# Robot micromanipulator for chromosome dissection

**Who and why**
- Genetics laboratories cut single chromosomes with a glass needle under an inverted microscope.
- Hand-driven manipulators are slow and tire the operator. We need a bench-top robot manipulator with a coarse and a fine range that also measures needle force.

**Motion**
- Coarse: at least 95 mm along each of three directions, crossed in 3 s; at least 16° of turn about each.
- Fine: at least 10 µm along each direction, in steps of 50 nm or less.
- Payload at the needle clamp: 0.1 kg.
- Nothing sinks when power fails.

**Fit**
- Specimen: 340 mm above the table. The needle lifts at least 80 mm clear.
- The body stands at least 500 mm from the optical axis.
- Within 300 mm of that axis, the manipulator is at most 50 mm wide.
- Needle 15 to 30° below horizontal, reset by hand to repeatable angles.
- Body: at most 900 wide, 800 high and 750 mm deep. Whole robot: at most 55 kg.

**Given interfaces**
- Needle: pulled glass, 1.0 mm across, 120 mm long.
- Six-component force sensor: 25 mm across, 21.6 mm long; each face has four M2.5 threads on a 19.5 mm circle, a 7 mm pilot bore and a 2.5 mm dowel hole.
- Flat vibration-isolated table. Our control cabinet beside it supplies 200 V for motors and 24 V for controls.

**Environment**
- Clean laboratory, 20 to 25 °C, daily use.

**Volume and cost**
- 2 a year.
- Aim: €60,000 for parts and labour, without microscope or cabinet.

**Maker**
- A small scientific-instrument firm: general machining, sheet metal, welding, printing and electronics in house. Castings, mouldings, spark erosion, grinding and coatings come from regional suppliers, motion parts from catalogues.

**Design reasoning**

**A long reach with no play**

The body stays 500 mm from the specimen, so the needle hangs far out. In my layout the tip is 584 mm ahead of the coarse platform's joints. The joint pairs lie 93 mm apart in height, centre to centre, so 0.01 mm of play at the top pair moves the tip 0.01 × 584 / 93 = 0.06 mm. That is several times the fine range. The coarse stage must therefore have no play at all. It carries about 5 kg, overhung; cutting forces are negligible beside that.

**Coarse stage: six slides side by side**

Three linear and three rotary stages in series would be simple to control. But each carries the next: five motors of 0.54 kg add 2.7 kg to the moving load, and every bearing error adds up. I choose a parallel stage, with six fixed-length rods from six slides to one platform. All motors stay on the frame.

Radial slides in one plane are too wide. With 110 mm of travel, each still needs about 420 mm with its motor. Starting 150 mm from the centre, three of them span 2 × 570 × 0.866 = 987 mm, against 900 allowed. So all six run fore and aft, in three pairs 120° apart. The slides of a pair are 116 mm apart, as are their joints on the platform. Moved together, they keep the platform's attitude; moved apart, they turn it.

The rods are 270 mm between joint centres. At mid-height a top joint pair spans 185 mm radially; 53 mm of travel either way makes that 132 or 238 mm. The rod's reach along the slide is then 236 or 128 mm. With 106 mm fore and aft as well, a carriage uses 214 of the 308 mm between its buffers.

**Slides and motors**

Each slide has a bought wide miniature rail, a preloaded 8 × 5 mm ball screw and a 50 W servo motor. Linear motors would hold the weight with more heat, need separate brakes and strain the cost aim. The weight asks an estimated 71 N of a slide at most, or 71 × 0.005 / (2π × 0.9) = 0.063 N m. The motor gives 0.16 N m continuously. A ball screw runs backward under load, so each motor has a power-off brake.

The leg joint lies 76 mm above the screw. The motor's 540 N peak would tilt the guide block with 41 N m, against its rated 57. A preloaded bearing pair fixes the screw at the motor end; the front end floats. Beds, bearing blocks and carriages are milled from 6061. Covers and switch strips are laser-cut sheet.

**Legs**

Bought ball joints are cheap, but wear brings play. Each joint here is a fork, a cross and a knuckle, and every pivot runs on two preloaded angular contact bearings. The joint at the carriage adds a swivel. Forks are milled from 7075; crosses, pins and knuckles are turned from 42CrMo4, and the crosses and knuckles are then milled. Both bearing seats of a fork are bored in line before its gap is cut.

The 8 mm rod is turned from tempered 42CrMo4. It is pressed into one knuckle; a pilot and thread hold its other end, so the thread carries no bending.

**Frame**

Two hexagonal end frames, 18 mm thick, hold three beams. A one-piece hexagon needs an 810 × 702 mm plate of 27.6 kg to leave a ring of under 4 kg. For cost, I build each from three yokes and three bars, with stepped, dowelled laps. All are milled from 6061 plate, which needs no tooling at two a year. The robot stands on four turned feet.

**Fine stage**

Rolling and sliding parts stick at 50 nm, so this stage only bends. Six piezo drives in three square pairs push a small platform through struts with elastic necks. One spark-eroded body would avoid joints, but a spoiled leaf would scrap it all. Six milled 7075 flexure plates on dowels cost less to make and replace.

A stack has 17.4 µm of free stroke and 850 / 17.4 = 49 N/µm of stiffness. The four leaves take about 10 N/µm, leaving 17.4 × 49 / 59 = 14 µm. Arm and payload load the vertical struts with about 25 N; the 250 N preload keeps the stacks pressed. The base, angle and fine platform are milled. A turned neck joins the stage to the coarse platform.

**Arm, sensor and needle**

Only a 14 mm turned arm, the sensor with its lead, and the needle with its clamp enter the narrow zone. The sensor sits after the arm, so it weighs little besides the needle. Face teeth with 72 positions set the dip in 5° steps. The stainless holder grips the glass in a collet, so a needle changes without disturbing the holder.

**Leads**

Thin leads hang from the fine stage in free loops to the table; a cable chain would push on the platform. P-clips grip them on the stage. Motor leads run down or along the rear frame. The servo and piezo amplifiers stand in the cabinet. The robot's leads meet the cabinet's at a 330 × 126 mm rear panel, where different plugs fit only their own kind of socket. A small board there gathers the 18 home and limit switches; its fuses and its socket for the cabinet's lead must still be drawn.

**Assembly and service**

Slides are built on the bench, screwed to the beams, and the frame is closed round them. Legs follow, then the platform. Fine-stage dowels are pressed into bare parts, and each piezo drive is preloaded aside, so no press force reaches a neck or leaf. The arm, leads and panel come next, the needle last. A drive, slide motor or needle can be replaced separately.

**Against the brief**

The back-up supply and the larger spindles and swivel bearings asked for below, and the switch board's fuses and socket, are not yet in the model that follows; the robot can't be released without them.

*Coarse travel:* met, 106 mm against 95 along each direction with the others near mid-travel; the corners of that cube are not all reachable. The longest crossing moves a carriage 108 mm, about 1.1 s at 100 mm/s plus ramps, of 3 s: met.

*Turn:* met only at the platform, 18.7° in all about each axis. With the tip held on one spot it is missed: 106 mm of travel allows at most about 10° sideways or in dip, since 584 × sin 5.2° = 53 mm. That is the price of the reach. Turning 16° about the tip takes 2 × 584 × sin 8° = 163 mm of travel, so longer rods and probably a larger frame: does the buyer need it?

*Fine range:* met by calculation, 14 µm where 10 are asked. *Steps:* to be tested; 50 nm is about 0.5 V of the 150 V drive.

*Payload:* met, 0.1 kg: about 25 N on stacks preloaded to 250, and 71 N on slides limited to 120. *Needle force:* the given sensor is fitted, but that it resolves the glass's millinewtons isn't shown; the buyer must give its resolution and a cut's force. *Power failure:* the brakes hold the coarse stage, but each piezo drive can relax by up to 14 µm and, on a lever of 453 to 36 mm, lower the needle by up to 0.18 mm: missed. A back-up supply must run the controls and all amplifiers until the slides have lifted the needle by more than that and the brakes have gripped; its size is to be worked out, and it takes room in the cabinet.

*Fit:* met if the fine stage counts as arm. The tip goes down to 328 mm and lifts to 434, or 94 above the specimen (80 asked). The frame stands 562 mm from the tip, or 509 with the needle drawn right back, and the end of the arm is 36 mm wide, of 50 allowed. The fine stage comes within 375 mm; the buyer must confirm that it counts as arm, not body. The needle is drawn at a dip of 22°; with 24 teeth the next notches, at 7° and 37°, would fall outside the band, and only one would serve. Lug and swivel have 72 teeth, for steps of 360 / 72 = 5° and so 17, 22 and 27°. The outer two shift the tip about 15 mm up or down, with only 12 and 14 mm to spare. So the controller must tip the platform half a degree further down for the 17° notch, and half a degree up for the 27° one. That brings the tip back by 584 × sin 0.5° = 5 mm and leaves a shift of 10 mm; the needle then dips 17.5 or 26.5°. The tip also shifts 8 mm forward or 9 mm back, which the slides make up.

*Body:* met, 802 wide, 721 high and 637 mm deep, within 900, 800 and 750. *Mass:* estimated at 41 kg, to be weighed.

*Cost:* not costed; quotes and shop hours must be set against the €60,000. Plate parts, catalogue drives and separate flexures serve it. *Daily use:* the life of screws, leg bearings and leaves is still to be worked out.

*Weak spots.* A slide moved alone can bind its leg after some 50 mm, before any switch. The controller limits the difference within a pair, and the amplifiers limit thrust to 120 N. A stalled leg then sees an estimated 15 N m: 15,000 / 46 = 326 MPa in the rod at its 7.78 mm pilot; the steel yields at 750 or more. The cross's bearings have less in hand, 0.8 kN of about 1. If the upper joint binds, the 6 mm spindle sees 15,000 / 21.2 = 707 MPa before its notch counts, and its 10 mm bearing pair some 15 / 0.01 = 1,500 N of about 1,000: both must be enlarged before release. One degree of warming moves the tip about 10 µm, most of the fine range. Over the laboratory's 5 degrees it is 50 µm: the coarse stage must re-centre the needle, and drift during a cut has to be measured. The glass stands 100 mm out of its chuck and bends about 0.1 mm per millinewton, so cuts must be light; how light hangs on the force asked for above.

design.py (build123d, millimetres) builds the pieces and their assembly, and ends with product, the parts list, where each made piece names the folder of its shop programs. Its other words: bodies: what moves as one, the first standing still; joins: how the copies of a body hold; joints: a tree, each at 0 in the pose drawn; stops: copies that meet at the end of a range; loops: pins that close a linkage; couples: gears, screws, belts and cables; cables: drawn only; order: each copy with the way it comes from, and how far; show: about six seconds of the product at work; yearly: how many are made in a year; spec: the ratings, loads, sizes and flows of such a product; drives: what moves each axis; tools: tool points with their payload; tolerances: datums, sizes and fits that matter, by piece. Part 1 of 4:

FILE: design.py
"""Macro-micro parallel micromanipulator: a 6-PSU servo stage carries a 6-PSS piezo stage, a force sensor and a glass needle."""
from dataclasses import dataclass
from math import atan2, cos, degrees, radians, sin, sqrt, tan

from build123d import *


X, Y, Z = Vector(1, 0, 0), Vector(0, 1, 0), Vector(0, 0, 1)
BOTH = (1, -1)
ON, UNDER = (Align.CENTER, Align.CENTER, Align.MIN), (Align.CENTER, Align.CENTER, Align.MAX)
COS30 = cos(radians(30))
AL6061, AL7075, AL5052 = "aluminium 6061-T6", "aluminium 7075-T6", "aluminium 5052-H32"
ALLOY, SS303, SS304 = "alloy steel 42CrMo4", "stainless steel 303", "stainless steel 304"  # the alloy bar is bought quenched and tempered
LEAD_IN = 0.4
SLIP = 0.04  # play of a spigot or tongue, taken off the male part
SIDE_PLAY = 0.12  # of the rail in its seat and the table between its posts; each is pushed against one wall as it is screwed down
PRESS, DOWEL_PLAY = 0.015, 0.02  # a dowel is pressed into a bore so much under its size; a dowel's other hole is so much over
DOWEL_L = {2.5: 6, 3: 10, 5: 14}  # ISO 2338; every dowel lies in blind holes or out of sight

# Metric screws: pitch, clearance hole, counterbore, head, key
METRIC = {2: (0.4, 2.4, 4.4, 3.8, 1.5), 2.5: (0.45, 2.9, 5, 4.5, 2), 3: (0.5, 3.4, 6, 5.5, 2.5), 4: (0.7, 4.5, 8, 7, 3),
          5: (0.8, 5.5, 10, 8.5, 4), 6: (1, 6.6, 11, 10, 5), 8: (1.25, 9, 15, 13, 6)}


@dataclass
class Holes:
    """Like holes: their mouths, and the way out of the metal."""
    at: list
    out: Vector
    d: float
    depth: float
    kind: str = "drill"
    through: bool = True
    pitch: float = 0
    sink_d: float = 0
    sink: float = 0
    deeper: float = 0

    @property
    def core(self):
        return round(self.d - self.pitch + 0.001, 2 if self.d <= 3 else 1)

    @property
    def drilled(self):
        return self.depth if self.through else self.depth + (self.deeper or 3 * self.pitch)

    @property
    def mouths(self):
        return [Location(Plane(p, z_dir=self.out)) for p in self.at]

    @property
    def seats(self):
        return [mouth * Pos(0, 0, -self.sink) for mouth in self.mouths]

    @property
    def threads(self):
        return [{"male": False, "d": self.d, "pitch": self.pitch, "from": p, "to": Vector(p) - self.out * self.depth} for p in self.at]


def tapped(at, out, m, depth, through=False, pitch=0, deeper=0):
    return Holes(at, out, m, depth, "tap", through, pitch or METRIC[m][0], deeper=deeper)


def clearance(at, out, m, depth, sink=0):
    return Holes(at, out, METRIC[m][1], depth, sink_d=METRIC[m][2] if sink else 0, sink=sink)


def bored(at, out, d, depth, through=True):
    return Holes(at, out, d, depth, "fit", through)


def dowelled(at, out, d, tight=False, through=0):
    """Reamed holes, each for half of a dowel."""
    return bored(at, out, d - PRESS if tight else d + DOWEL_PLAY, through or DOWEL_L[d] / 2 + 1, bool(through))


def ring(d, count, start=0):
    return [(d / 2 * cos(radians(start + k * 360 / count)), d / 2 * sin(radians(start + k * 360 / count))) for k in range(count)]


# ---- Frame: two hexagons, each of three yokes and three bars, and three beams between them
SHORT_SIDE, LONG_SIDE = 270, 540
FRAME_L, FRAME_T, BAR_W, CORNER_R = 465, 18, 32, 25
FOOT_D, FOOT_H = 20, 20
R_SHORT = (SHORT_SIDE + 2 * LONG_SIDE) / (4 * COS30)
R_LONG = (2 * SHORT_SIDE + LONG_SIDE) / (4 * COS30)
R_SEAT, R_YOKE = 354, 355  # from the frame's axis to the slides' seats, and to a yoke's inner edge
LAP_FROM, LAP_TO, LAP_SCREW, LAP_T = 16, 80, 38, 14  # the stepped lap of bar and yoke, measured from the corner
LAP_R, LAP_DOWELS = 6.5, (27, 68)  # two dowels keep each lap from turning on its screw
BAR_L = LONG_SIDE - 2 * LAP_FROM - 0.1
REBATE, REBATE_R = 2, 3.5  # the beam's end is let into the yoke
BEAM_W, BEAM_T, BEAM_EDGE, SEAT_DEPTH = 200, 20, 3.5, 1
BEAM_FROM, BEAM_TO = FRAME_T - REBATE, FRAME_L - FRAME_T + REBATE
WINDOW_W, WINDOW_FROM, WINDOW_TO, WINDOW_R = 52, 60, 405, 10
BEAM_SCREW_Y, BEAM_SCREW_DEPTH = (-85, -51, -17, 17, 51, 85), 10
PAIR = 116  # between the two slides of a beam, and between their joints on the platform


def on_corner(along, inward, side=1):
    """A point of the yoke: so far along the long side from the corner, and so far in from its edge."""
    return side * (SHORT_SIDE / 2 + along / 2 - inward * COS30), R_SHORT - along * COS30 - inward / 2


YOKE_BEAM_HOLES = clearance([(y, R_SEAT + BEAM_SCREW_DEPTH, 0) for y in BEAM_SCREW_Y], -Z, 6, FRAME_T - REBATE, sink=6.5)
YOKE_LAP_HOLES = [tapped([(*on_corner(LAP_SCREW, LAP_T, s), FRAME_T / 2)], Vector(s * COS30, 0.5, 0), 6, BAR_W - LAP_T, True) for s in BOTH]
YOKE_DOWEL_HOLES = [dowelled([(*on_corner(along, LAP_T, s), FRAME_T / 2) for along in LAP_DOWELS], Vector(s * COS30, 0.5, 0), 5, True) for s in BOTH]
BAR_DOWEL_HOLES = dowelled([(s * (LONG_SIDE / 2 - along), -LAP_T, FRAME_T / 2) for s in BOTH for along in LAP_DOWELS], -Y, 5)
BAR_HOLES = clearance([(s * (LONG_SIDE / 2 - LAP_SCREW), 0, FRAME_T / 2) for s in BOTH], Y, 6, LAP_T, sink=6.5)
BEAM_END_HOLES = [tapped([(x, y, -BEAM_SCREW_DEPTH) for y in BEAM_SCREW_Y], out, 6, 14) for x, out in ((BEAM_FROM, -X), (BEAM_TO, X))]
FOOT_PILOT_D, FOOT_PILOT_L, FOOT_STUD_L, FOOT_FLATS, FOOT_FLATS_H = 10.8, 6, 27, 17, 6

# ---- Slide: x along it from the frame's front face, z from its seat toward the frame's axis
BED_FROM, BED_TO, BED_W, BED_H, BED_WALL, BED_FLOOR = 32, 450, 56, 26, 6, 7.5
CHANNEL_W = BED_W - 2 * BED_WALL
RAIL_W, RAIL_H, RAIL_L, RAIL_PITCH, RAIL_SEAT, RAIL_FROM, RAIL_SCREWS = 24, 8.5, 380, 40, 6.5, 51, 10  # MGW12 rail
BLOCK_L, BLOCK_W, BLOCK_TOP, BLOCK_H, BLOCK_HOLES = 60.4, 40, RAIL_SEAT + 14, 10.6, 28  # MGW12H block
AXIS_Z, SCREW_D, SCREW_LEAD, JOURNAL_D, DRIVE_END_D = 31, 8, 5, 6, 5
NUT_D, NUT_L, NUT_FLANGE_D, NUT_FLANGE_T, NUT_FLATS, NUT_PCD = 18, 28, 31, 4, 20, 25  # flange nut 0805, preloaded
NUT_FLOAT = 0.4  # the nut finds the screw's line before its flange is tightened
SUPPORT_D, SUPPORT_W, NIP = 17, 12, 0.4  # a pair of 706 angular contact bearings, proud of their seat by more than their widths stray
BEARING_BORE, BEARING_D, BEARING_W, BEARING_RING = 6, 15, 5, 8.9  # 696 bearing; the angular contact 719/6 has the same sizes
END_T, END_H, END_EDGE, TONGUE_L, TONGUE_H, TONGUE_R = 12, 43.5, 2, 2, 6, 1
BRACKET_FLANGE, BRACKET_L, BRACKET_W, BRACKET_EDGE, COUPLING_ROOM, SUPPORT_LIP_D, SUPPORT_LIP = 16, 62, 42, 2, 30, 15, 7
KEY_SLOT_X, KEY_SLOT_L, KEY_SLOT_W = 45, 26, 10
RETAINER_D, RETAINER_T, RETAINER_PCD = 29, 3, 23
ADAPTER_T, ADAPTER_PILOT, ADAPTER_BORE = 10, 2, 20
MOTOR_W, MOTOR_L, MOTOR_PILOT_D, MOTOR_PILOT_L, MOTOR_PCD, MOTOR_FLANGE = 40, 115, 30, 2.5, 46, 5  # 40 mm servo flange
MOTOR_SHAFT_D, MOTOR_SHAFT_L, ENCODER_L, MOTOR_OUTLETS = 8, 25, 36, (34, 100)
MOTOR_X = BED_TO + BRACKET_L + ADAPTER_T
COUPLING_D, COUPLING_L, COUPLING_X, SCREW_END = 19, 26, BED_TO + 32, BED_TO + 41
THRUST_X, SEAT_END = BED_TO + SUPPORT_LIP, SUPPORT_LIP + SUPPORT_W - NIP
LOCK_X, LOCK_THREAD_L, LOCK_PITCH, LOCK_RELIEF = THRUST_X + SUPPORT_W, 8.5, 0.75, 1.5  # the relief lies under the ring that the nut clamps
CARRIAGE_L, CARRIAGE_W, CARRIAGE_TOP, WING_W, WING_FROM, WING_TO, POST_W, POST_TOP = 60, 38, 42, 80, 28, 35, 8, 50
TABLE_W, TABLE_T, TABLE_TONGUE, TABLE_R = 86, 10, 1, 3
COVER_W, COVER_T, COVER_LIP, COVER_BEND = 62, 1.5, 8, 1.5
COVER_FROM, COVER_TO = BED_FROM - END_T, BED_TO + BRACKET_FLANGE - 1
STRIP_FROM, STRIP_TO, STRIP_W, STRIP_T, STRIP_Z = 39, 443, 12, 4, 9
SWITCH_PITCH, SWITCH_L, SWITCH_EAR, OVERRUN = 16, 23, 3, 8  # the flag trips a limit switch so far before the buffer
FLAG_W, FLAG_FROM, FLAG_TO, FLAG_T, FLAG_R = 20, 15, 38, 1, 1.5
BUFFER_D, BUFFER_L, BUFFER_STUD, BUFFER_Y, BUFFER_Z = 10, 25, 5, 22, 31.5
TRAVEL_FROM, TRAVEL_TO = BED_FROM + BUFFER_L + CARRIAGE_L / 2, BED_TO - BUFFER_L - CARRIAGE_L / 2
SWITCH_X = (TRAVEL_FROM + OVERRUN - FLAG_W / 2, (TRAVEL_FROM + TRAVEL_TO) / 2, TRAVEL_TO - OVERRUN + FLAG_W / 2)

RAIL_HOLES = clearance([(RAIL_FROM + 10 + k * RAIL_PITCH, 0, RAIL_SEAT + RAIL_H) for k in range(RAIL_SCREWS)], Z, 4, RAIL_H, sink=4.5)
BED_RAIL_HOLES = tapped([(x, 0, RAIL_SEAT) for x, _, _ in RAIL_HOLES.at], Z, 4, RAIL_SEAT, True)
BED_HOLES = tapped([(x, s * 17, BED_FLOOR) for x in (66, 241, 416) for s in BOTH], Z, 4, BED_FLOOR, True)
BEAM_BED_HOLES = clearance([(x, y + middle, SEAT_DEPTH - BEAM_T) for middle in (-PAIR / 2, PAIR / 2) for x, y, _ in BED_HOLES.at], -Z, 4, BEAM_T - SEAT_DEPTH, sink=9)
WALL_SCREWS = [(s * (BED_W - BED_WALL) / 2, z) for s in BOTH for z in (7, 20)]
BED_END_HOLES = [tapped([(x, y, z) for y, z in WALL_SCREWS], out, 3, 9) for x, out in ((BED_FROM, -X), (BED_TO, X))]
SWITCH_SCREW_X = [x + s * SWITCH_PITCH / 2 for x in SWITCH_X for s in BOTH]
BED_SIDE_HOLES = [tapped([(x, s * BED_W / 2, STRIP_Z + 2) for x in SWITCH_SCREW_X], Y * s, 3, BED_WALL, True) for s in BOTH]
END_HOLES = clearance([(-END_T, y, z) for y, z in WALL_SCREWS], -X, 3, END_T)
END_SEAT = bored([(0, 0, AXIS_Z)], X, BEARING_D, BEARING_W + 1, False)
END_SIGHT_HOLE = Holes([(-END_T, 0, AXIS_Z)], -X, 10, END_T - BEARING_W - 1)
END_BUFFER_HOLE = tapped([(0, BUFFER_Y, BUFFER_Z)], X, 3, END_T, True)
COVER_SCREW_Y = 15
END_COVER_HOLES = tapped([(-END_T / 2, s * COVER_SCREW_Y, END_H) for s in BOTH], Z, 3, 6)
BRACKET_HOLES = clearance([(BRACKET_FLANGE, y, z) for y, z in WALL_SCREWS], X, 3, BRACKET_FLANGE)
BRACKET_SEAT = bored([(SEAT_END, 0, AXIS_Z)], X, SUPPORT_D, SUPPORT_W - NIP, False)
BRACKET_ROOM = bored([(BRACKET_L, 0, AXIS_Z)], X, COUPLING_ROOM, BRACKET_L - SEAT_END, False)
BRACKET_LIP_HOLE = Holes([(0, 0, AXIS_Z)], -X, SUPPORT_LIP_D, SUPPORT_LIP)
BRACKET_RETAINER_HOLES = clearance([(0, y, AXIS_Z + z) for y, z in ring(RETAINER_PCD, 4, 45)], -X, 2.5, SEAT_END, sink=2)
BRACKET_BUFFER_HOLE = tapped([(0, BUFFER_Y, BUFFER_Z)], -X, 3, 7)
BRACKET_COVER_HOLES = tapped([(9, s * COVER_SCREW_Y, END_H) for s in BOTH], Z, 3, 6)
BRACKET_ADAPTER_HOLES = tapped([(BRACKET_L, y, AXIS_Z + z) for y, z in ring(40, 2, 135)], X, 4, 10)
RETAINER_HOLES = tapped([(x, y, RETAINER_T) for x, y in ring(RETAINER_PCD, 4, 45)], Z, 2.5, RETAINER_T, True)
ADAPTER_HOLES = clearance([(x, y, ADAPTER_T) for x, y in ring(40, 2, 135)], Z, 4, ADAPTER_T, sink=4.5)
ADAPTER_MOTOR_HOLES = tapped([(x, y, ADAPTER_T) for x, y in ring(MOTOR_PCD, 2, 45)], Z, 4, ADAPTER_T, True)
ADAPTER_SEAT = bored([(0, 0, ADAPTER_T)], Z, MOTOR_PILOT_D, MOTOR_PILOT_L + 0.5, False)
MOTOR_HOLES = clearance([(x, y, MOTOR_FLANGE) for x, y in ring(MOTOR_PCD, 2, 45)], Z, 4, MOTOR_FLANGE)
BLOCK_SCREWS = [(a * BLOCK_HOLES / 2, b * BLOCK_HOLES / 2) for a in BOTH for b in BOTH]
BLOCK_TAPS = tapped([(x, y, BLOCK_TOP) for x, y in BLOCK_SCREWS], Z, 3, 3.5)
CARRIAGE_HOLES = clearance([(x, y, CARRIAGE_TOP) for x, y in BLOCK_SCREWS], Z, 3, CARRIAGE_TOP - BLOCK_TOP, sink=4.5)
CARRIAGE_NUT_SEAT = bored([(CARRIAGE_L / 2, 0, AXIS_Z)], X, NUT_D + NUT_FLOAT, NUT_L - NUT_FLANGE_T + 1, False)
CARRIAGE_SCREW_WAY = Holes([(-CARRIAGE_L / 2, 0, AXIS_Z)], -X, 10, CARRIAGE_L - CARRIAGE_NUT_SEAT.depth)
CARRIAGE_NUT_HOLES = tapped([(CARRIAGE_L / 2, s * NUT_PCD / 2, AXIS_Z) for s in BOTH], X, 3, 8)
NUT_HOLES = clearance([(NUT_FLANGE_T, s * NUT_PCD / 2, 0) for s in BOTH], X, 3, NUT_FLANGE_T)
POST_SCREWS = [(a * 22, b * (WING_W - POST_W) / 2) for a in BOTH for b in BOTH]
CARRIAGE_POST_HOLES = tapped([(x, y, POST_TOP) for x, y in POST_SCREWS], Z, 4, 10)
FLAG_SCREWS = [(s * 5, (WING_FROM + WING_TO) / 2) for s in BOTH]
CARRIAGE_FLAG_HOLES = [tapped([(x, s * WING_W / 2, z) for x, z in FLAG_SCREWS], Y * s, 3, 7) for s in BOTH]
FLAG_HOLES = clearance([(x, y, FLAG_T) for x, y in FLAG_SCREWS], Z, 3, FLAG_T)
COVER_HOLES = clearance([(start + x, y, END_H + COVER_T) for start, holes in ((BED_FROM, END_COVER_HOLES), (BED_TO, BRACKET_COVER_HOLES)) for x, y, _ in holes.at], Z, 3, COVER_T)
STRIP_HOLES = clearance([(x - SWITCH_X[1], 0, STRIP_T) for x in SWITCH_SCREW_X], Z, 3, STRIP_T)
SWITCH_HOLES = clearance([(s * SWITCH_PITCH / 2, 0, SWITCH_EAR) for s in BOTH], Z, 3, SWITCH_EAR)

# ---- Leg: a joint's origin is its centre; y is the axis in the fork, x the axis of the pin, z points along the rod
LEG_L, R_CARRIAGE_JOINT, R_PLATFORM_JOINT = 270, 247, 62
FORK_H, FORK_BASE, FORK_GAP, FORK_W, EAR_D, FORK_SCREW_PITCH = 23, 7, 30, 42, 26, 18
PITCH_LIMIT, YAW_LIMIT = 85, 30
PILOT_D, PILOT_L, PEDESTAL_D = 8, 3, 36
PEDESTAL_FLANGE_D, PEDESTAL_FLANGE_T = 48, 5
JOINT_Z = R_SEAT - R_CARRIAGE_JOINT
PEDESTAL_H = JOINT_Z - FORK_H - POST_TOP - TABLE_T
# Every pivot of a leg runs on two preloaded 719/6 angular contact bearings, so that a leg has no play
PAIR_W, BOND = 2 * BEARING_W, 0.03  # a matched pair takes its preload when its inner rings are clamped; a bonded ring has this play in its seat
CAP_T, CAP_PCD, CAP_SCREWS, CAP_RIM_D, CAP_RECESS_D, CAP_EDGE = 3, 20.5, 6, 14.9, 11.5, 0.8
SHIM_T = 0.5  # a plain shim under one cap; under the other a wave washer, 1.2 high when free, is squeezed to the same
CROSS_D, CROSS_BAND, CROSS_END_D, CROSS_L, CROSS_FLATS, CROSS_BOSS_D, CROSS_SHOULDER_D, CROSS_LIP_D = 22, 8, 14, 20, 12, 10, 8.4, 13
CROSS_END, TRUNNION_L, TRUNNION_IN = FORK_GAP / 2 - 0.5, 12, 6
CROSS_BOND = 0.04  # the pair is bonded in the cross, so it keeps its own preload; the play is more than the cross springs while a trunnion is pressed in
CAP_SPIGOT = FORK_W / 2 - CROSS_END - BEARING_W - SHIM_T
KNUCKLE_D, KNUCKLE_T, KNUCKLE_W, KNUCKLE_GAP, KNUCKLE_THROAT, KNUCKLE_L = 25, 21, 12, CROSS_FLATS + 1, 13, 25
PIN_D, PIN_PRESS, BUSH_PRESS, PIN_HEAD_D, PIN_HEAD_T, PIN_END = 8, 0.03, 0.025, 10, 1, KNUCKLE_T / 2 - 0.5  # the pin ends short of its bush, so that the screw clamps the inner rings
SPINDLE_SHOULDER_D, SPINDLE_SHOULDER_L, SPINDLE_THREAD_L, SWIVEL_NIP = 9, 3, 8.5, 0.5  # the swivel's bearings stand proud of their seat by the nip
SLEEVE_D, SLEEVE_FROM, SLEEVE_L, SLEEVE_HOLE, SLEEVE_THREAD, SLEEVE_PITCH = 25, KNUCKLE_L + 1, 26, 13, 20, 1  # bore and thread
SLEEVE_FLATS, SLEEVE_FLATS_L, SLEEVE_TO = 22, 9, SLEEVE_FROM + SLEEVE_L  # for a spanner
CONE_D, CONE_TIP_D, CONE_COLLAR, CONE_L, CONE_FLATS, CONE_NOSE_D, CONE_ROOM_D, CONE_ROOM = 20, 12, 7, 29, 17, 16.5, 13, 10
SWIVEL_BEARING_Z = KNUCKLE_L + SPINDLE_SHOULDER_L
CONE_FROM = SWIVEL_BEARING_Z + PAIR_W
CONE_SHOULDER = SLEEVE_TO + 1  # the collar stays clear of the sleeve: the cone stops on the bearing alone
CONE_TO = CONE_SHOULDER + CONE_L
# The rod carries bending at its full section: one end is pressed into the knuckle, the other has a pilot in the cone, and the thread behind that only pulls
ROD_D, ROD_SOCKET_D, ROD_PRESS, ROD_PLAY, ROD_SEAT_L, ROD_PILOT_L, ROD_THREAD, ROD_THREAD_L = 8, 7.8, 0.03, 0.02, 10.5, 10, 5, 10
ROD_BLEND, ROD_LEAD, ROD_VENT_D = 1, 1, 3  # each end stops on the floor of its socket, and blends into the bar outside it
ROD_L = LEG_L - CONE_TO - KNUCKLE_L

TABLE_HOLES = clearance([(x, y, TABLE_T) for x, y in POST_SCREWS], Z, 4, TABLE_T, sink=4.5)
FORK_SCREWS = [(s * FORK_SCREW_PITCH / 2, 0) for s in BOTH]
TABLE_FORK_HOLES = clearance([(x, y, -TABLE_TONGUE) for x, y in FORK_SCREWS], -Z, 4, TABLE_T + TABLE_TONGUE, sink=6.5)
TABLE_PILOT = bored([(0, 0, TABLE_T)], Z, PILOT_D, TABLE_T + TABLE_TONGUE)
PEDESTAL_HOLES = clearance([(x, y, PEDESTAL_H) for x, y in FORK_SCREWS], Z, 4, PEDESTAL_H)
FORK_HOLES = tapped([(x, y, -FORK_H) for x, y in FORK_SCREWS], -Z, 4, FORK_BASE, True)
FORK_PILOT = bored([(0, 0, -FORK_H)], -Z, PILOT_D, FORK_BASE)
FORK_SEATS = [bored([(0, s * FORK_W / 2, 0)], Y * s, BEARING_D + BOND, (FORK_W - FORK_GAP) / 2) for s in BOTH]
FORK_CAP_HOLES = [tapped([(x, s * FORK_W / 2, z) for x, z in ring(CAP_PCD, CAP_SCREWS, 30)], Y * s, 2, (FORK_W - FORK_GAP) / 2, True) for s in BOTH]
CAP_HOLES = clearance([(x, y, CAP_T) for x, y in ring(CAP_PCD, CAP_SCREWS, 30)], Z, 2, CAP_T)
CROSS_SEAT = bored([(CROSS_FLATS / 2, 0, 0)], X, BEARING_D + CROSS_BOND, (CROSS_FLATS + PAIR_W) / 2, False)
CROSS_LIP_HOLE = Holes([(-CROSS_FLATS / 2, 0, 0)], -X, CROSS_LIP_D, (CROSS_FLATS - PAIR_W) / 2)
TRUNNION_HOLES = [bored([(0, s * CROSS_END, 0)], Y * s, BEARING_BORE - PRESS, TRUNNION_IN, False) for s in BOTH]
KNUCKLE_PIN_HOLES = [bored([(s * KNUCKLE_T / 2, 0, 0)], X * s, PIN_D, (KNUCKLE_T - KNUCKLE_GAP) / 2) for s in BOTH]
PIN_HOLE = tapped([(0, 0, PIN_END)], Z, 4, 7)
KNUCKLE_SOCKET = bored([(0, 0, KNUCKLE_L)], Z, ROD_SOCKET_D, ROD_SEAT_L - ROD_LEAD / 2, False)  # the reamer stops short of the floor, beside the rod's lead-in
KNUCKLE_SOCKET_FLOOR = Holes([(0, 0, KNUCKLE_L)], Z, ROD_SOCKET_D - 0.2, ROD_SEAT_L, through=False)
KNUCKLE_VENT = Holes([(0, 0, KNUCKLE_L)], Z, ROD_VENT_D, KNUCKLE_L - KNUCKLE_THROAT)
CONE_SOCKET = bored([(0, 0, CONE_TO)], Z, ROD_SOCKET_D, ROD_PILOT_L, False)
CONE_ROD_HOLE = tapped([(0, 0, CONE_TO - ROD_PILOT_L)], Z, ROD_THREAD, ROD_THREAD_L + 2)

# ---- Platform and fine stage: the origin is the middle of the six joints, and -x points to the needle
POSE_AT, POSE_PITCH = (32, -8, 280), -7
PLATE_T, BOSS_D, BOSS_H, PLATE_LONG_R, PLATE_SHORT_R, PLATE_CORNER_R, PLATE_EDGE = 14, 32, 9, 80, 102, 20, 1
PLATE_BACK = -FORK_H - BOSS_H
PLATE_FRONT = PLATE_BACK - PLATE_T
NECK_D, NECK_L, NECK_BORE, NECK_PILOT_D, NECK_PILOT_L, NECK_PCD = 76, 34, 24, 36, 3, 56  # bore, pilots and screws
WALL_BACK = PLATE_FRONT - NECK_L
WALL_FRONT, WALL_Y, WALL_BOTTOM, BASE_TOP = WALL_BACK - 24, (-40, 48), -40, 46
SPINE_FRONT, SPINE_Y, SPINE_BOTTOM, SPINE_TOE, SPINE_SLOPE = -176, (-16, 4), -94, -186, (-30, -50)
POST_X, POST_NEAR, POST_Z, BASE_R = (-166, -126), -82, (-60, 32), 10
ANGLE_T, ANGLE_BACK, ANGLE_FAR, ANGLE_BOTTOM, ANGLE_R = 8, -112, -18, -28, 6
FLEX_L, FLEX_W, FLEX_T, FLEX_PITCH, FLEX_RELIEF, FLEX_R = 62, 35, 16, 36, 3, 1.5
SLIDER_L, SLIDER_W, LEAF_T, LEAF_L, LEAF_X, LEAF_R, SLIDER_ROOM = 20, 8, 1.2, 9, (-4.5, -15.5), 1.6, 24
# The stack is sold in a steel case; it lies on the floor of its pocket, and is pressed between two balls in cones, which pass no twist or bending
STACK_D, STACK_L, STACK_FRONT, STACK_OUTLET, STACK_OUTLET_H, TIP_IN = 10, 24, -25, -43, 7, 5
STACK_POCKET_W, STACK_POCKET_END, STACK_POCKET_R = STACK_D + 0.1, -53, 2.6
BALL_D, CUP_D, TIP_SEAT_D, TIP_SEAT_T, TIP_SEAT_SHANK, PRELOAD_L = 4, 3.6, 7, 2, 5, 20
BALL_OUT = BALL_D / sqrt(2) - CUP_D / 2  # from the mouth of a 90 degree cone to its ball's centre
TIP_BALL, PRELOAD_BALL = -SLIDER_L - TIP_SEAT_T - BALL_OUT, STACK_FRONT - STACK_L - BALL_OUT
PIEZO_STROKE, PRELOAD_N = 0.014, 250  # the four leaves, 10 N a micron, take a sixth of the stack's free stroke; the preload bends them 0.025, and is read on the stack's gauge
STRUT_D, STRUT_FLATS, STRUT_FREE, STRUT_STUD_L, STRUT_SCREW_IN = 8, 7, 32, 9, 5
STRUT_NECKS, STRUT_NECK_D, STRUT_NECK_L, STRUT_NECK_R, NECK_BEND = (6, 20), 1.8, 4, 0.5, 0.2
HEAD_X, HEAD_Y, HEAD_Z = (-212, -158), (-12, 36), (BASE_TOP + 1, 64)
KEEL_X, KEEL_Y, KEEL_BOTTOM, KEEL_STEP, KEEL_R = (-194, -123), (SPINE_Y[1] + 1, SPINE_Y[1] + 15), -14, 4, 7  # behind the spine
FINE_Y = SPINE_Y[1] + FLEX_T / 2
FLEXURES = [Plane((HEAD_X[1] + STRUT_FREE, FINE_Y, BASE_TOP + FLEX_T / 2), x_dir=-X, z_dir=Z).location,
            Plane((SPINE_FRONT - FLEX_T / 2, KEEL_Y[0] - STRUT_FREE, BASE_TOP - FLEX_PITCH), x_dir=Y, z_dir=-X).location,
            Plane((-149, FINE_Y, KEEL_BOTTOM - STRUT_FREE), x_dir=Z, z_dir=Y).location]
PIEZOS = [plate * Pos(0, s * FLEX_PITCH / 2, 0) for plate in FLEXURES for s in BOTH]
BOX_X, BOX_Y, BOX_H, BOX_SLOT, BOX_END_T, PLUG_D, PLUG_L = (-162, -120), (-80, -52), 48, 1.5, 6, 15, 52
CLAMP_W, CLAMP_T, CLAMP_BORE, CLAMP_REACH, SPACER_H = 8, 0.8, 4, 6.5, 8  # a P-clip on a spacer squeezes the four leads of a pair of stacks, 4.35 across
CLAMP_H = SPACER_H + CLAMP_T + CLAMP_BORE / 2
CLAMPS = [Plane((WALL_FRONT + 6, WALL_Y[0] + 5, BASE_TOP), x_dir=-Y, z_dir=Z).location, Plane((-128, POST_NEAR - ANGLE_T / 2, BASE_TOP), x_dir=X, z_dir=Z).location,
          Plane((WALL_FRONT, -8, -54), x_dir=-Y, z_dir=X).location]
EARTH_LUG_T, EARTH_LUG_L, EARTH_LUG_D = 0.8, 16, 4
BASE_EARTH = Plane(((WALL_FRONT + WALL_BACK) / 2, WALL_Y[0], 26), x_dir=-Z, z_dir=-Y).location
# The earth lead and the amplifier's lead are each squeezed by a P-clip on the fine base and by one on the frame, with slack from there to lug, box or plug
EARTH_LEAD_D, EARTH_CLAMP_BORE, EARTH_CLAMP_AT, EARTH_BOW, AMPLIFIER_LEAD_D = 2.8, 2.4, 56, 5, 4.5
BASE_EARTH_CLAMP = BASE_EARTH * Pos(EARTH_CLAMP_AT, -CLAMP_REACH, 0)
BASE_AMPLIFIER_CLAMP = Plane((WALL_FRONT - 6, SPINE_Y[0], SPINE_BOTTOM + 12), x_dir=-X, z_dir=-Y).location


def spot(place, x=0, y=0, z=0):
    return (place * Pos(x, y, z)).position


def heading(place, way):
    return spot(place, *way) - place.position


PLATFORM_JOINTS = [Rot(a, 0, 0) * Pos(0, s * PAIR / 2, R_PLATFORM_JOINT) * Rot(0, 90, 0) for a in (0, 120, 240) for s in BOTH]
PLATE_FORK_HOLES = clearance([spot(j, x, y, PLATE_FRONT) for j in PLATFORM_JOINTS for x, y in FORK_SCREWS], -X, 4, PLATE_T + BOSS_H, sink=4.5)
PLATE_NECK_HOLES = clearance([(PLATE_BACK, y, z) for y, z in ring(NECK_PCD, 4, 45)], X, 5, PLATE_T, sink=3)
PLATE_SEAT = bored([(PLATE_FRONT, 0, 0)], -X, NECK_PILOT_D, PLATE_T)
NECK_HOLES = clearance([(x, y, NECK_L) for x, y in ring(NECK_PCD, 4, 45)], Z, 5, NECK_L)
BASE_NECK_HOLES = tapped([(WALL_BACK, y, z) for y, z in ring(NECK_PCD, 4, 45)], X, 5, 13)
BASE_SEAT = bored([(WALL_BACK, 0, 0)], X, NECK_PILOT_D, NECK_PILOT_L + 1, False)
NECK_DOWEL_HOLES = [dowelled([(0, NECK_PCD / 2, z)], out, 5, True, NECK_L / 2) for z, out in ((0, -Z), (NECK_L, Z))]
PLATE_DOWEL_HOLE, BASE_DOWEL_HOLE = (dowelled([(x, 0, -NECK_PCD / 2)], out, 5) for x, out in ((PLATE_FRONT, -X), (WALL_BACK, X)))
FLEX_SCREWS = [(-30, 12), (-41, -12)]
FLEX_DOWELS = [(x, -y) for x, y in FLEX_SCREWS]
FLEX_HOLES = clearance([(x, y, FLEX_T / 2) for x, y in FLEX_SCREWS], Z, 4, FLEX_T, sink=4)
FLEX_DOWEL_HOLES = dowelled([(x, y, -FLEX_T / 2) for x, y in FLEX_DOWELS], -Z, 3)
FLEX_STRUT_HOLE = tapped([(0, 0, 0)], X, 4, STRUT_STUD_L + 2, deeper=SLIDER_L - STRUT_STUD_L - 2)  # its core runs on through the slider, and takes the tip seat
FLEX_PRELOAD_HOLE = tapped([(-FLEX_L, 0, 0)], -X, 5, FLEX_L + STACK_POCKET_END, True, pitch=0.5)
FLEX_SEAT_HOLES = [tapped([spot(p, x, y, -FLEX_T / 2) for p in PIEZOS[2 * k:2 * k + 2] for x, y in FLEX_SCREWS], heading(plate, Z), 4, 10, k == 1)
                   for k, plate in enumerate(FLEXURES)]
FLEX_SEAT_DOWELS = [dowelled([spot(p, x, y, -FLEX_T / 2) for p in PIEZOS[2 * k:2 * k + 2] for x, y in FLEX_DOWELS], heading(plate, Z), 3, True) for k, plate in enumerate(FLEXURES)]
ANGLE_SCREWS = [(x, z) for x in (-157, -135) for z in (1, 23)]
ANGLE_HOLES = clearance([(x, POST_NEAR - ANGLE_T, z) for x, z in ANGLE_SCREWS], -Y, 4, ANGLE_T)
BASE_ANGLE_HOLES = tapped([(x, POST_NEAR, z) for x, z in ANGLE_SCREWS], -Y, 4, 10)
ANGLE_DOWEL_HOLE, POST_DOWEL_HOLE = (dowelled([(sum(POST_X) / 2, POST_NEAR, 12)], out, 3, tight) for out, tight in ((Y, False), (-Y, True)))
BOX_SCREWS = [(x, sum(BOX_Y) / 2) for x in (-156, -132)]
BOX_HOLES = clearance([(x, y, POST_Z[0] - BOX_H) for x, y in BOX_SCREWS], -Z, 3, BOX_H, sink=BOX_H - 6)
BOX_PLUG_HOLE = tapped([(BOX_X[0] - BOX_END_T, sum(BOX_Y) / 2, POST_Z[0] - BOX_H + 11)], -X, 12, BOX_END_T, True, pitch=1)
BASE_BOX_HOLES = tapped([(x, y, POST_Z[0]) for x, y in BOX_SCREWS], -Z, 3, 8)
CLAMP_TAPS = [tapped([clamp.position], heading(clamp, Z), 3, 7) for clamp in CLAMPS]
BASE_CLAMP_TAPS = tapped([BASE_EARTH_CLAMP.position, BASE_AMPLIFIER_CLAMP.position], -Y, 3, 7)
CLAMP_HOLE = clearance([(0, 0, 2 * CLAMP_T)], Z, 3, 2 * CLAMP_T)
BASE_EARTH_HOLE = tapped([BASE_EARTH.position], -Y, 4, 7)
# Each strut butts on the fine platform and is screwed to it through a clearance hole, so that it finds its own place and its necks stay straight
STRUT_HOLE = tapped([(0, 0, STRUT_FREE)], Z, 4, STRUT_SCREW_IN + 1)
STRUT_WALLS = [HEAD_X[1] - HEAD_X[0]] * 2 + [KEEL_Y[1] - KEEL_Y[0]] * 2 + [KEEL_STEP - KEEL_BOTTOM, HEAD_Z[1] - KEEL_BOTTOM]
STRUT_SCREW_L = (35, 35, 16, 16, 16, 35)
STRUT_SCREW_HOLES = [clearance([spot(p, STRUT_FREE + wall)], heading(p, X), 4, wall, sink=wall + STRUT_SCREW_IN - length) for p, wall, length in zip(PIEZOS, STRUT_WALLS, STRUT_SCREW_L)]

# ---- End effector: along the arm, z points to the sensor and x down
SHOE_X, SHOE_L, SHOE_W, SHOE_T, SHOE_R, RISER_L, RISER_W, RISER_H = -190, 44, 38, 10, 4, 34, 12, 20
ARM_RISE, ARM_D, ARM_L, ARM_TAIL, ARM_FLAT, ARM_FLAT_L, ARM_FLANGE_T = 26, 14, 178, 16, 5, 38, 4
SENSOR_D, SENSOR_L, SENSOR_PCD, SENSOR_PILOT_D, SENSOR_PILOT_L = 25, 21.6, 19.5, 7, 1.5
LUG_DISC_T, LUG_T, LUG_W, LUG_PIVOT = 4, 8, 14, 37
# Lug and swivel lock on face teeth with 90 degree flanks, which meet in a plane so far off each face
TEETH, TEETH_D, TEETH_BORE, TEETH_PLANE, TEETH_CREST = 72, 14, 9, 0.6, 0.06
TEETH_SLOPE = sin(radians(90 / TEETH))
SWIVEL_T, SWIVEL_W, SWIVEL_DROP, NEEDLE_DIP = 9, 14, 22, 41
KNOB_D, KNOB_H, KNOB_COLLAR_D, KNOB_COLLAR_H, KNOB_STUD = 16, 3.5, 8, 6, 16  # DIN 464 M4
HOLDER_D, HOLDER_BACK, HOLDER_FRONT, HOLDER_THREAD_L, HOLDER_BORE, HOLDER_BORE_L = 4, 7, 84, 6, 1.1, 8
CHUCK_D, CHUCK_L, CHUCK_NOSE, CHUCK_NOSE_D, CHUCK_MOUTH = 7, 17, 3, 4, 2.5
GRIP_D, GRIP_L, GRIP_END_D, GRIP_BORE, HOLDER_MOUTH = 3.2, 10, 1.4, 0.9, 2.6  # two cones close a slit collet on the glass at both ends; its jaws are drawn closer than the glass
STEEP, SHALLOW = 0.5 / tan(radians(30)), 0.5 / tan(radians(59))  # length of a 60 and of a 118 degree cone, for each mm across
GRIP_FROM = (GRIP_END_D - HOLDER_MOUTH) * STEEP
NEEDLE_GLASS_D, NEEDLE_FREE, NEEDLE_TAPER = 1, 112, 12
TIE_AT, TIE_W, TIE_T, TIE_TAIL, SENSOR_LEAD_D = (112, 156), 4, 1.2, 42, 3.5
BAR_TIE_AT, LOOM_T, BOX_TIE_AT = (0, 120), 6.6, (-149, -139)
JOINER_AT, JOINER_WALL = 172, 1  # the top motors' leads are plugged to their cables on the far bar
POWER_JOINER, ENCODER_JOINER = (13, 13, 44), (8, 14, 36)  # thick, wide, long: a power plug is too thick for an encoder socket, an encoder plug too wide for a power socket
PIEZO_LEAD_D, LEAD_TIE_W, LEAD_TIE_T = 1.8, 2.5, 0.8
SHOE = Pos(SHOE_X, FINE_Y, HEAD_Z[1])
ARM_ON_SHOE = Pos(0, 0, RISER_H) * Rot(0, ARM_RISE - 90, 0) * Pos(ARM_FLAT, 0, 0) * Rot(0, 0, 180)
SHOE_SCREWS = [(a * 15, b * 10) for a in BOTH for b in BOTH]
SHOE_HOLES = clearance([(x, y, SHOE_T) for x, y in SHOE_SCREWS], Z, 4, SHOE_T)
HEAD_SHOE_HOLES = tapped([spot(SHOE, x, y) for x, y in SHOE_SCREWS], Z, 4, 8)
SHOE_DOWEL_HOLES = dowelled([(s * 13, 0, 0) for s in BOTH], -Z, 3)
HEAD_DOWEL_HOLES = dowelled([spot(SHOE, *p) for p in SHOE_DOWEL_HOLES.at], Z, 3, True)
ARM_SCREW_Z, ARM_DOWEL_Z = (-5, 5), (-12, 12)
ARM_DOWEL_HOLES = dowelled([(ARM_FLAT, 0, z) for z in ARM_DOWEL_Z], X, 3)
RISER_DOWEL_HOLES = dowelled([spot(ARM_ON_SHOE, *p) for p in ARM_DOWEL_HOLES.at], heading(ARM_ON_SHOE, -X), 3, True)
ARM_HOLES = clearance([(-ARM_FLAT, 0, z) for z in ARM_SCREW_Z], -X, 4, 2 * ARM_FLAT)
SHOE_ARM_HOLES = tapped([spot(ARM_ON_SHOE, ARM_FLAT, 0, z) for z in ARM_SCREW_Z], heading(ARM_ON_SHOE, -X), 4, 9)
SENSOR_SCREWS = ring(SENSOR_PCD, 4, 45)
ARM_SENSOR_HOLES = clearance([(x, y, ARM_L) for x, y in SENSOR_SCREWS], Z, 2.5, ARM_FLANGE_T)
SENSOR_TAPS = [tapped([(x, y, z) for x, y in SENSOR_SCREWS], out, 2.5, 5) for z, out in ((0, -Z), (SENSOR_L, Z))]
SENSOR_DOWEL_HOLES = [dowelled([(0, -SENSOR_PCD / 2, z)], out, 2.5) for z, out in ((0, -Z), (SENSOR_L, Z))]
FLANGE_DOWEL_HOLE, LUG_DOWEL_HOLE = (dowelled([(0, -SENSOR_PCD / 2, z)], out, 2.5, True, t) for z, out, t in ((ARM_L, Z, ARM_FLANGE_T), (0, -Z, LUG_DISC_T)))
LUG_HOLES = clearance([(x, y, LUG_DISC_T) for x, y in SENSOR_SCREWS], Z, 2.5, LUG_DISC_T)
LUG_PIVOT_HOLE = tapped([(0, LUG_T / 2, LUG_PIVOT)], Y, 4, LUG_T, True)
SWIVEL_PIVOT_HOLE = clearance([(0, SWIVEL_T, 0)], Y, 4, SWIVEL_T)
SWIVEL_HOLDER_HOLE = bored([(SWIVEL_DROP, SWIVEL_T / 2, SWIVEL_W / 2)], Z, HOLDER_D + 0.1, SWIVEL_W)
SWIVEL_SCREW_HOLE = tapped([(SWIVEL_DROP + SWIVEL_W / 2, SWIVEL_T / 2, 0)], X, 3, SWIVEL_W / 2 - 1, True)

# ---- Connector panel on the rear bottom bar, with the limit switches' board
PANEL_W, PANEL_H, PANEL_T, PANEL_R = 330, 126, 5, 6
BOARD_L, BOARD_W, BOARD_T, BOARD_R, BOARD_X, BOARD_Y = 140, 48, 1.6, 2, -24, 98
PANEL_SCREWS = [(x, 15) for x in (-140, 0, 140)]
BAR_PANEL_HOLES = tapped([(x, -y - 1, FRAME_T) for x, y in PANEL_SCREWS], Z, 5, 12)
PANEL_HOLES = clearance([(x, y, PANEL_T) for x, y in PANEL_SCREWS], Z, 5, PANEL_T)
SOCKET_X = (-150, -126, 78, 102, 126, 150)
MOTOR_SOCKET_HOLES = tapped([(x, y, PANEL_T) for x in SOCKET_X for y in (86, 54)], Z, 16, PANEL_T, True, pitch=1)
FINE_SOCKET_X, SOCKET_BACK, PLUG_THREAD_L, LEAD_PLUG_L = [-84 + 20 * k for k in range(6)], 12, 5, 22
FINE_SOCKET_HOLES = tapped([(x, 44, PANEL_T) for x in FINE_SOCKET_X], Z, 9, PANEL_T, True, pitch=0.5)
GAUGE_SOCKET_HOLES = tapped([(x, 63, PANEL_T) for x in FINE_SOCKET_X], Z, 12, PANEL_T, True, pitch=1)
AMPLIFIER_SOCKET_HOLE = tapped([(46, 56, PANEL_T)], Z, 20, PANEL_T, True, pitch=1)
EARTH_X = -104
EARTH_HOLE = tapped([(EARTH_X, 50, PANEL_T)], Z, 5, PANEL_T, True)
PANEL_EARTH = Plane((EARTH_X, 74, 0), x_dir=Y, z_dir=-Z).location
PANEL_EARTH_HOLE = tapped([PANEL_EARTH.position], -Z, 4, PANEL_T, True)
BAR_EARTH_CLAMP = Plane((CLAMP_REACH - EARTH_X, -BAR_W / 2, 0), x_dir=-Y, z_dir=-Z).location
BAR_AMPLIFIER_CLAMP = Plane((-68, -BAR_W / 2, 0), x_dir=X, z_dir=-Z).location
BAR_CLAMP_TAPS = tapped([BAR_EARTH_CLAMP.position, BAR_AMPLIFIER_CLAMP.position], -Z, 3, 7)
BOARD_SCREWS = [(a * (BOARD_L / 2 - 5), b * (BOARD_W / 2 - 5)) for a in BOTH for b in BOTH] + [(0, 0)]
BOARD_HOLES = Holes([(x, y, BOARD_T) for x, y in BOARD_SCREWS], Z, 3.2, BOARD_T)
PANEL_BOARD_HOLES = tapped([(x + BOARD_X, y + BOARD_Y, PANEL_T) for x, y in BOARD_SCREWS], Z, 3, PANEL_T, True)
HEADER_X, HEADER_Y, HEADER_L, HEADER_W, HEADER_H = (-47.5, -28.5, -9.5, 9.5, 28.5, 47.5), -17, 14.9, 5.8, 9.8  # JST XH, 5 poles


def cut_holes(*patterns):
    for holes in patterns:
        with Locations(*holes.mouths):
            Cylinder(holes.d / 2, holes.depth, align=UNDER, mode=Mode.SUBTRACT)
            if holes.kind == "tap" and not holes.through:
                Cylinder(holes.core / 2, holes.drilled, align=UNDER, mode=Mode.SUBTRACT)
            if holes.kind == "fit":
                Cone(holes.d / 2, holes.d / 2 + LEAD_IN, LEAD_IN, align=UNDER, mode=Mode.SUBTRACT)
            if holes.sink:
                Cylinder(holes.sink_d / 2, holes.sink, align=UNDER, mode=Mode.SUBTRACT)


def block(x, y, z, mode=Mode.ADD):
    """A box between two values of x, of y and of z."""
    with Locations((sum(x) / 2, sum(y) / 2, sum(z) / 2)):
        Box(abs(x[1] - x[0]), abs(y[1] - y[0]), abs(z[1] - z[0]), mode=mode)


def across(width):
    return -width / 2, width / 2


def outline(corners, plane=Plane.XY):
    """A sketch through corners (x, y) or (x, y, radius)."""
    with BuildSketch(plane) as sketch:
        with BuildLine():
            Polyline(*[c[:2] for c in corners], close=True)
        make_face()
        for corner in corners:
            if len(corner) == 3:
                fillet(sketch.vertices().sort_by_distance((*corner[:2], 0))[0], corner[2])
    return sketch.sketch


def turned(profile, plane=Plane.XY):
    """Revolves (diameter, z) points about the plane's z."""
    revolve(outline([(d / 2, z) for d, z in profile], Plane(plane.origin, x_dir=plane.x_dir, z_dir=-plane.y_dir)), Axis(plane.origin, plane.z_dir))


def spigot(d, start, end):
    """Profile points of a pilot from its root to its chamfered end."""
    lead = LEAD_IN if end > start else -LEAD_IN
    return [(d, start), (d, end - lead), (d - 2 * LEAD_IN, end)]


def stud(d, pitch, start, end):
    """Profile points of a thread from its shoulder, over its relief, to its chamfered end."""
    way, root = (1 if end > start else -1), round(d - 1.4 * pitch, 1)
    relief = start + way * max(1.5, 2 * pitch)
    return [(root, start), (root, relief), (d, relief), (d, end - way * (d - root) / 2), (root, end)]


def symmetric(half):
    return half + [(-c[0], *c[1:]) for c in reversed(half)]


# ---- Frame
def make_yoke():
    inner = (R_SHORT - BAR_W / 2 - R_YOKE) / COS30
    with BuildPart() as yoke:
        extrude(outline(symmetric([(*on_corner(0, 0), CORNER_R), on_corner(LAP_FROM, 0), (*on_corner(LAP_FROM, LAP_T), LAP_R),
                                   (*on_corner(LAP_TO, LAP_T), LAP_R + 0.5), on_corner(LAP_TO, BAR_W), (*on_corner(inner, BAR_W), LAP_R)])), FRAME_T, Z)
        with BuildSketch(Plane.XY.offset(FRAME_T)):
            with Locations((0, R_SEAT - SEAT_DEPTH + SLIP)):
                RectangleRounded(BEAM_W + 2 * SLIP, 2 * BEAM_T, REBATE_R)
        extrude(amount=-REBATE, mode=Mode.SUBTRACT)
        cut_holes(YOKE_BEAM_HOLES, *YOKE_LAP_HOLES, *YOKE_DOWEL_HOLES)
    return yoke.part


def make_bar(*more_holes):
    step = LONG_SIDE / 2 - LAP_TO - 0.1
    with BuildPart() as bar:
        extrude(outline(symmetric([(BAR_L / 2, 0), (BAR_L / 2, -LAP_T, LAP_R + 0.5), (step, -LAP_T, LAP_R), (step, -BAR_W)])), FRAME_T, Z)
        cut_holes(BAR_HOLES, BAR_DOWEL_HOLES, *more_holes)
    return bar.part


def make_panel_bar():
    return make_bar(BAR_PANEL_HOLES, BAR_CLAMP_TAPS)


FOOT_PROFILE = [(0, -FOOT_H), (FOOT_D - 2, -FOOT_H), (FOOT_D, 1 - FOOT_H), (FOOT_D, 0), *spigot(FOOT_PILOT_D, 0, FOOT_PILOT_L),
                *stud(6, 1, FOOT_PILOT_L, FOOT_STUD_L), (0, FOOT_STUD_L)]


def make_foot():
    with BuildPart() as foot:
        turned(FOOT_PROFILE)
        for s in BOTH:
            block(across(FOOT_D), (s * FOOT_FLATS / 2, s * FOOT_D), (-FOOT_H, FOOT_FLATS_H - FOOT_H), Mode.SUBTRACT)
    return foot.part


def make_beam():
    with BuildPart() as beam:
        block((BEAM_FROM, BEAM_TO), across(BEAM_W), (SEAT_DEPTH - BEAM_T, SEAT_DEPTH))
        chamfer(beam.edges().filter_by(Axis.X).group_by(Axis.Z)[0], BEAM_EDGE)
        block((BEAM_FROM, BEAM_TO), across(PAIR + BED_W), (0, SEAT_DEPTH), Mode.SUBTRACT)
        with BuildSketch():
            with Locations(((WINDOW_FROM + WINDOW_TO) / 2, 0)):
                RectangleRounded(WINDOW_TO - WINDOW_FROM, WINDOW_W, WINDOW_R)
        extrude(amount=-BEAM_T, mode=Mode.SUBTRACT)
        cut_holes(BEAM_BED_HOLES, *BEAM_END_HOLES)
    return beam.part


# ---- Slide
def make_bed():
    with BuildPart() as bed:
        block((BED_FROM, BED_TO), across(BED_W), (0, BED_H))
        block((BED_FROM, BED_TO), across(CHANNEL_W), (BED_FLOOR, BED_H), Mode.SUBTRACT)
        block((BED_FROM, BED_TO), across(RAIL_W + SIDE_PLAY), (RAIL_SEAT, BED_FLOOR), Mode.SUBTRACT)
        cut_holes(BED_RAIL_HOLES, BED_HOLES, *BED_END_HOLES, *BED_SIDE_HOLES)
    return bed.part


def end_face():
    return outline(symmetric([(BED_W / 2, 0), (BED_W / 2, END_H - END_EDGE), (BED_W / 2 - END_EDGE, END_H)]), Plane.YZ)

def tongue():
    """It enters the bed's channel, and sets the bearing over the rail."""
    return outline(symmetric([((CHANNEL_W - SLIP) / 2, z, TONGUE_R) for z in (BED_FLOOR, BED_FLOOR + TONGUE_H)]), Plane.YZ)


def make_end_block():
    with BuildPart() as end:
        extrude(end_face(), END_T, -X)
        extrude(tongue(), TONGUE_L, X)
        cut_holes(END_HOLES, END_SEAT, END_SIGHT_HOLE, END_BUFFER_HOLE, END_COVER_HOLES)
    return end.part


def motor_square(plane):
    half = BRACKET_W / 2
    return outline(symmetric([(half - BRACKET_EDGE, -half), (half, BRACKET_EDGE - half), (half, half - BRACKET_EDGE), (half - BRACKET_EDGE, half)]), plane)


def make_motor_bracket():
    with BuildPart() as bracket:
        extrude(end_face(), BRACKET_FLANGE, X)
        extrude(tongue(), TONGUE_L, -X)
        extrude(motor_square(Plane((BRACKET_FLANGE, 0, AXIS_Z), x_dir=Y, z_dir=X)), BRACKET_L - BRACKET_FLANGE, X)
        with BuildSketch(Plane.XY.offset(AXIS_Z)):  # the key reaches the coupling's screws here
            with Locations((KEY_SLOT_X, 0)):
                SlotOverall(KEY_SLOT_L, KEY_SLOT_W)
        extrude(amount=BRACKET_W / 2, mode=Mode.SUBTRACT)
        cut_holes(BRACKET_HOLES, BRACKET_SEAT, BRACKET_ROOM, BRACKET_LIP_HOLE, BRACKET_RETAINER_HOLES, BRACKET_BUFFER_HOLE, BRACKET_COVER_HOLES, BRACKET_ADAPTER_HOLES)
    return bracket.part


def make_retainer():
    with BuildPart() as retainer:
        with BuildSketch():
            Circle(RETAINER_D / 2)
            Circle(SUPPORT_LIP_D / 2, mode=Mode.SUBTRACT)
        extrude(amount=RETAINER_T)
        cut_holes(RETAINER_HOLES)
    return retainer.part


def make_motor_plate():
    with BuildPart() as plate:
        extrude(motor_square(Plane.XY), ADAPTER_T, Z)
        turned([(0, 0), *spigot(COUPLING_ROOM - SLIP, 0, -ADAPTER_PILOT), (0, -ADAPTER_PILOT)])
        Hole(ADAPTER_BORE / 2)
        cut_holes(ADAPTER_SEAT, ADAPTER_HOLES, ADAPTER_MOTOR_HOLES)
    return plate.part


def make_carriage():
    inner = WING_W / 2 - POST_W
    section = symmetric([(CARRIAGE_W / 2, BLOCK_TOP), (CARRIAGE_W / 2, WING_FROM), (WING_W / 2, WING_FROM), (WING_W / 2, POST_TOP),
                         (inner, POST_TOP), (inner, WING_TO), (CARRIAGE_W / 2, WING_TO), (CARRIAGE_W / 2, CARRIAGE_TOP)])
    with BuildPart() as carriage:
        extrude(outline(section, Plane.YZ), CARRIAGE_L / 2, both=True)
        cut_holes(CARRIAGE_HOLES, CARRIAGE_NUT_SEAT, CARRIAGE_SCREW_WAY, CARRIAGE_NUT_HOLES, CARRIAGE_POST_HOLES, *CARRIAGE_FLAG_HOLES)
    return carriage.part


def make_cover():
    top, lip = END_H + COVER_T, END_H + COVER_T - COVER_LIP
    with BuildPart() as cover:
        extrude(outline(symmetric([(COVER_W / 2, top, COVER_BEND + COVER_T), (COVER_W / 2, lip)]), Plane.YZ.offset(COVER_FROM)), COVER_TO - COVER_FROM, X)
        room = symmetric([(COVER_W / 2 - COVER_T, END_H, COVER_BEND), (COVER_W / 2 - COVER_T, lip)])
        extrude(outline(room, Plane.YZ.offset(COVER_FROM)), COVER_TO - COVER_FROM, X, mode=Mode.SUBTRACT)
        cut_holes(COVER_HOLES)
    return cover.part


def make_switch_strip():
    with BuildPart() as strip:
        with BuildSketch():
            RectangleRounded(STRIP_TO - STRIP_FROM, STRIP_W, FLAG_R)
        extrude(amount=STRIP_T)
        cut_holes(STRIP_HOLES)
    return strip.part


def make_flag():
    with BuildPart() as flag:
        extrude(outline(symmetric([(FLAG_W / 2, FLAG_FROM, FLAG_R), (FLAG_W / 2, FLAG_TO, FLAG_R)])), FLAG_T, Z)
        cut_holes(FLAG_HOLES)
    return flag.part


def make_table():
    with BuildPart() as table:
        with BuildSketch():
            RectangleRounded(CARRIAGE_L, TABLE_W, TABLE_R)
        extrude(amount=TABLE_T)
        block(across(CARRIAGE_L), across(WING_W - 2 * POST_W - SIDE_PLAY), (-TABLE_TONGUE, 0))
        cut_holes(TABLE_HOLES, TABLE_FORK_HOLES, TABLE_PILOT)
    return table.part


# ---- Leg
PEDESTAL_PROFILE = [(0, -PILOT_L), *spigot(PILOT_D - SLIP, 0, -PILOT_L)[::-1], (PEDESTAL_FLANGE_D - 1, 0), (PEDESTAL_FLANGE_D, 0.5),
                    (PEDESTAL_FLANGE_D, PEDESTAL_FLANGE_T - 0.5), (PEDESTAL_FLANGE_D - 1, PEDESTAL_FLANGE_T), (PEDESTAL_D, PEDESTAL_FLANGE_T), (PEDESTAL_D, PEDESTAL_H - 1),
                    (PEDESTAL_D - 2, PEDESTAL_H), *spigot(PILOT_D - SLIP, PEDESTAL_H, PEDESTAL_H + PILOT_L), (0, PEDESTAL_H + PILOT_L)]


def make_pedestal():
    with BuildPart() as pedestal:
        turned(PEDESTAL_PROFILE)
        cut_holes(PEDESTAL_HOLES)
    return pedestal.part


def make_fork():
    with BuildPart() as fork:
        with BuildSketch(Plane.XZ):
            Circle(EAR_D / 2)
            Rectangle(EAR_D, FORK_H, align=(Align.CENTER, Align.MAX))
        extrude(amount=FORK_W / 2, both=True)
        block(across(EAR_D), across(FORK_GAP), (FORK_BASE - FORK_H, EAR_D), Mode.SUBTRACT)
        cut_holes(FORK_HOLES, FORK_PILOT, *FORK_SEATS, *FORK_CAP_HOLES)
    return fork.part


CAP_PROFILE = [(0, 0), (CAP_RECESS_D, 0), (CAP_RECESS_D, -CAP_SPIGOT), (CAP_RIM_D - 0.4, -CAP_SPIGOT), (CAP_RIM_D, 0.2 - CAP_SPIGOT),
               (CAP_RIM_D, 0), (EAR_D, 0), (EAR_D, CAP_T - CAP_EDGE / 2), (EAR_D - CAP_EDGE, CAP_T), (0, CAP_T)]


def make_cap():
    with BuildPart() as cap:
        turned(CAP_PROFILE)
        cut_holes(CAP_HOLES)
    return cap.part


CROSS_HALF = [(CROSS_D, CROSS_BAND / 2), (CROSS_END_D, CROSS_L / 2), (CROSS_BOSS_D, CROSS_L / 2), (CROSS_BOSS_D, CROSS_END - (CROSS_BOSS_D - CROSS_SHOULDER_D) / 2),
              (CROSS_SHOULDER_D, CROSS_END), (0, CROSS_END)]
CROSS_PROFILE = [(d, -z) for d, z in reversed(CROSS_HALF)] + CROSS_HALF


def make_cross():
    with BuildPart() as cross:
        turned(CROSS_PROFILE, Plane.ZX)
        for s in BOTH:
            block((s * CROSS_FLATS / 2, s * CROSS_D), across(FORK_GAP), across(CROSS_D), Mode.SUBTRACT)
        cut_holes(CROSS_SEAT, CROSS_LIP_HOLE, *TRUNNION_HOLES)
    return cross.part


PIN_FROM = -KNUCKLE_T / 2 - PIN_HEAD_T
PIN_PROFILE = [(0, PIN_FROM), (PIN_HEAD_D, PIN_FROM), (PIN_HEAD_D, -KNUCKLE_T / 2), *spigot(PIN_D + PIN_PRESS, -KNUCKLE_T / 2, -PAIR_W / 2),
               *spigot(BEARING_BORE, -PAIR_W / 2, PIN_END), (0, PIN_END)]
BUSH_BORE, BUSH_OUTSIDE = BEARING_BORE + DOWEL_PLAY, spigot(PIN_D + BUSH_PRESS, KNUCKLE_T / 2, PAIR_W / 2)


def make_joint_pin():
    with BuildPart() as pin:
        turned(PIN_PROFILE)
        cut_holes(PIN_HOLE)
    return pin.part


def make_pin_bush():
    with BuildPart() as bush:
        turned([(BUSH_BORE, KNUCKLE_T / 2), *BUSH_OUTSIDE, (BUSH_BORE, PAIR_W / 2)])
    return bush.part


KNUCKLE_BLANK = [(0, -KNUCKLE_W / 2), (KNUCKLE_D, -KNUCKLE_W / 2), (KNUCKLE_D, KNUCKLE_L - 5), (KNUCKLE_D - 10, KNUCKLE_L)]
SPINDLE_RELIEF, SPINDLE_END = CONE_FROM - LOCK_RELIEF, CONE_FROM + SPINDLE_THREAD_L
KNUCKLE_PROFILE = [*KNUCKLE_BLANK, (0, KNUCKLE_L)]
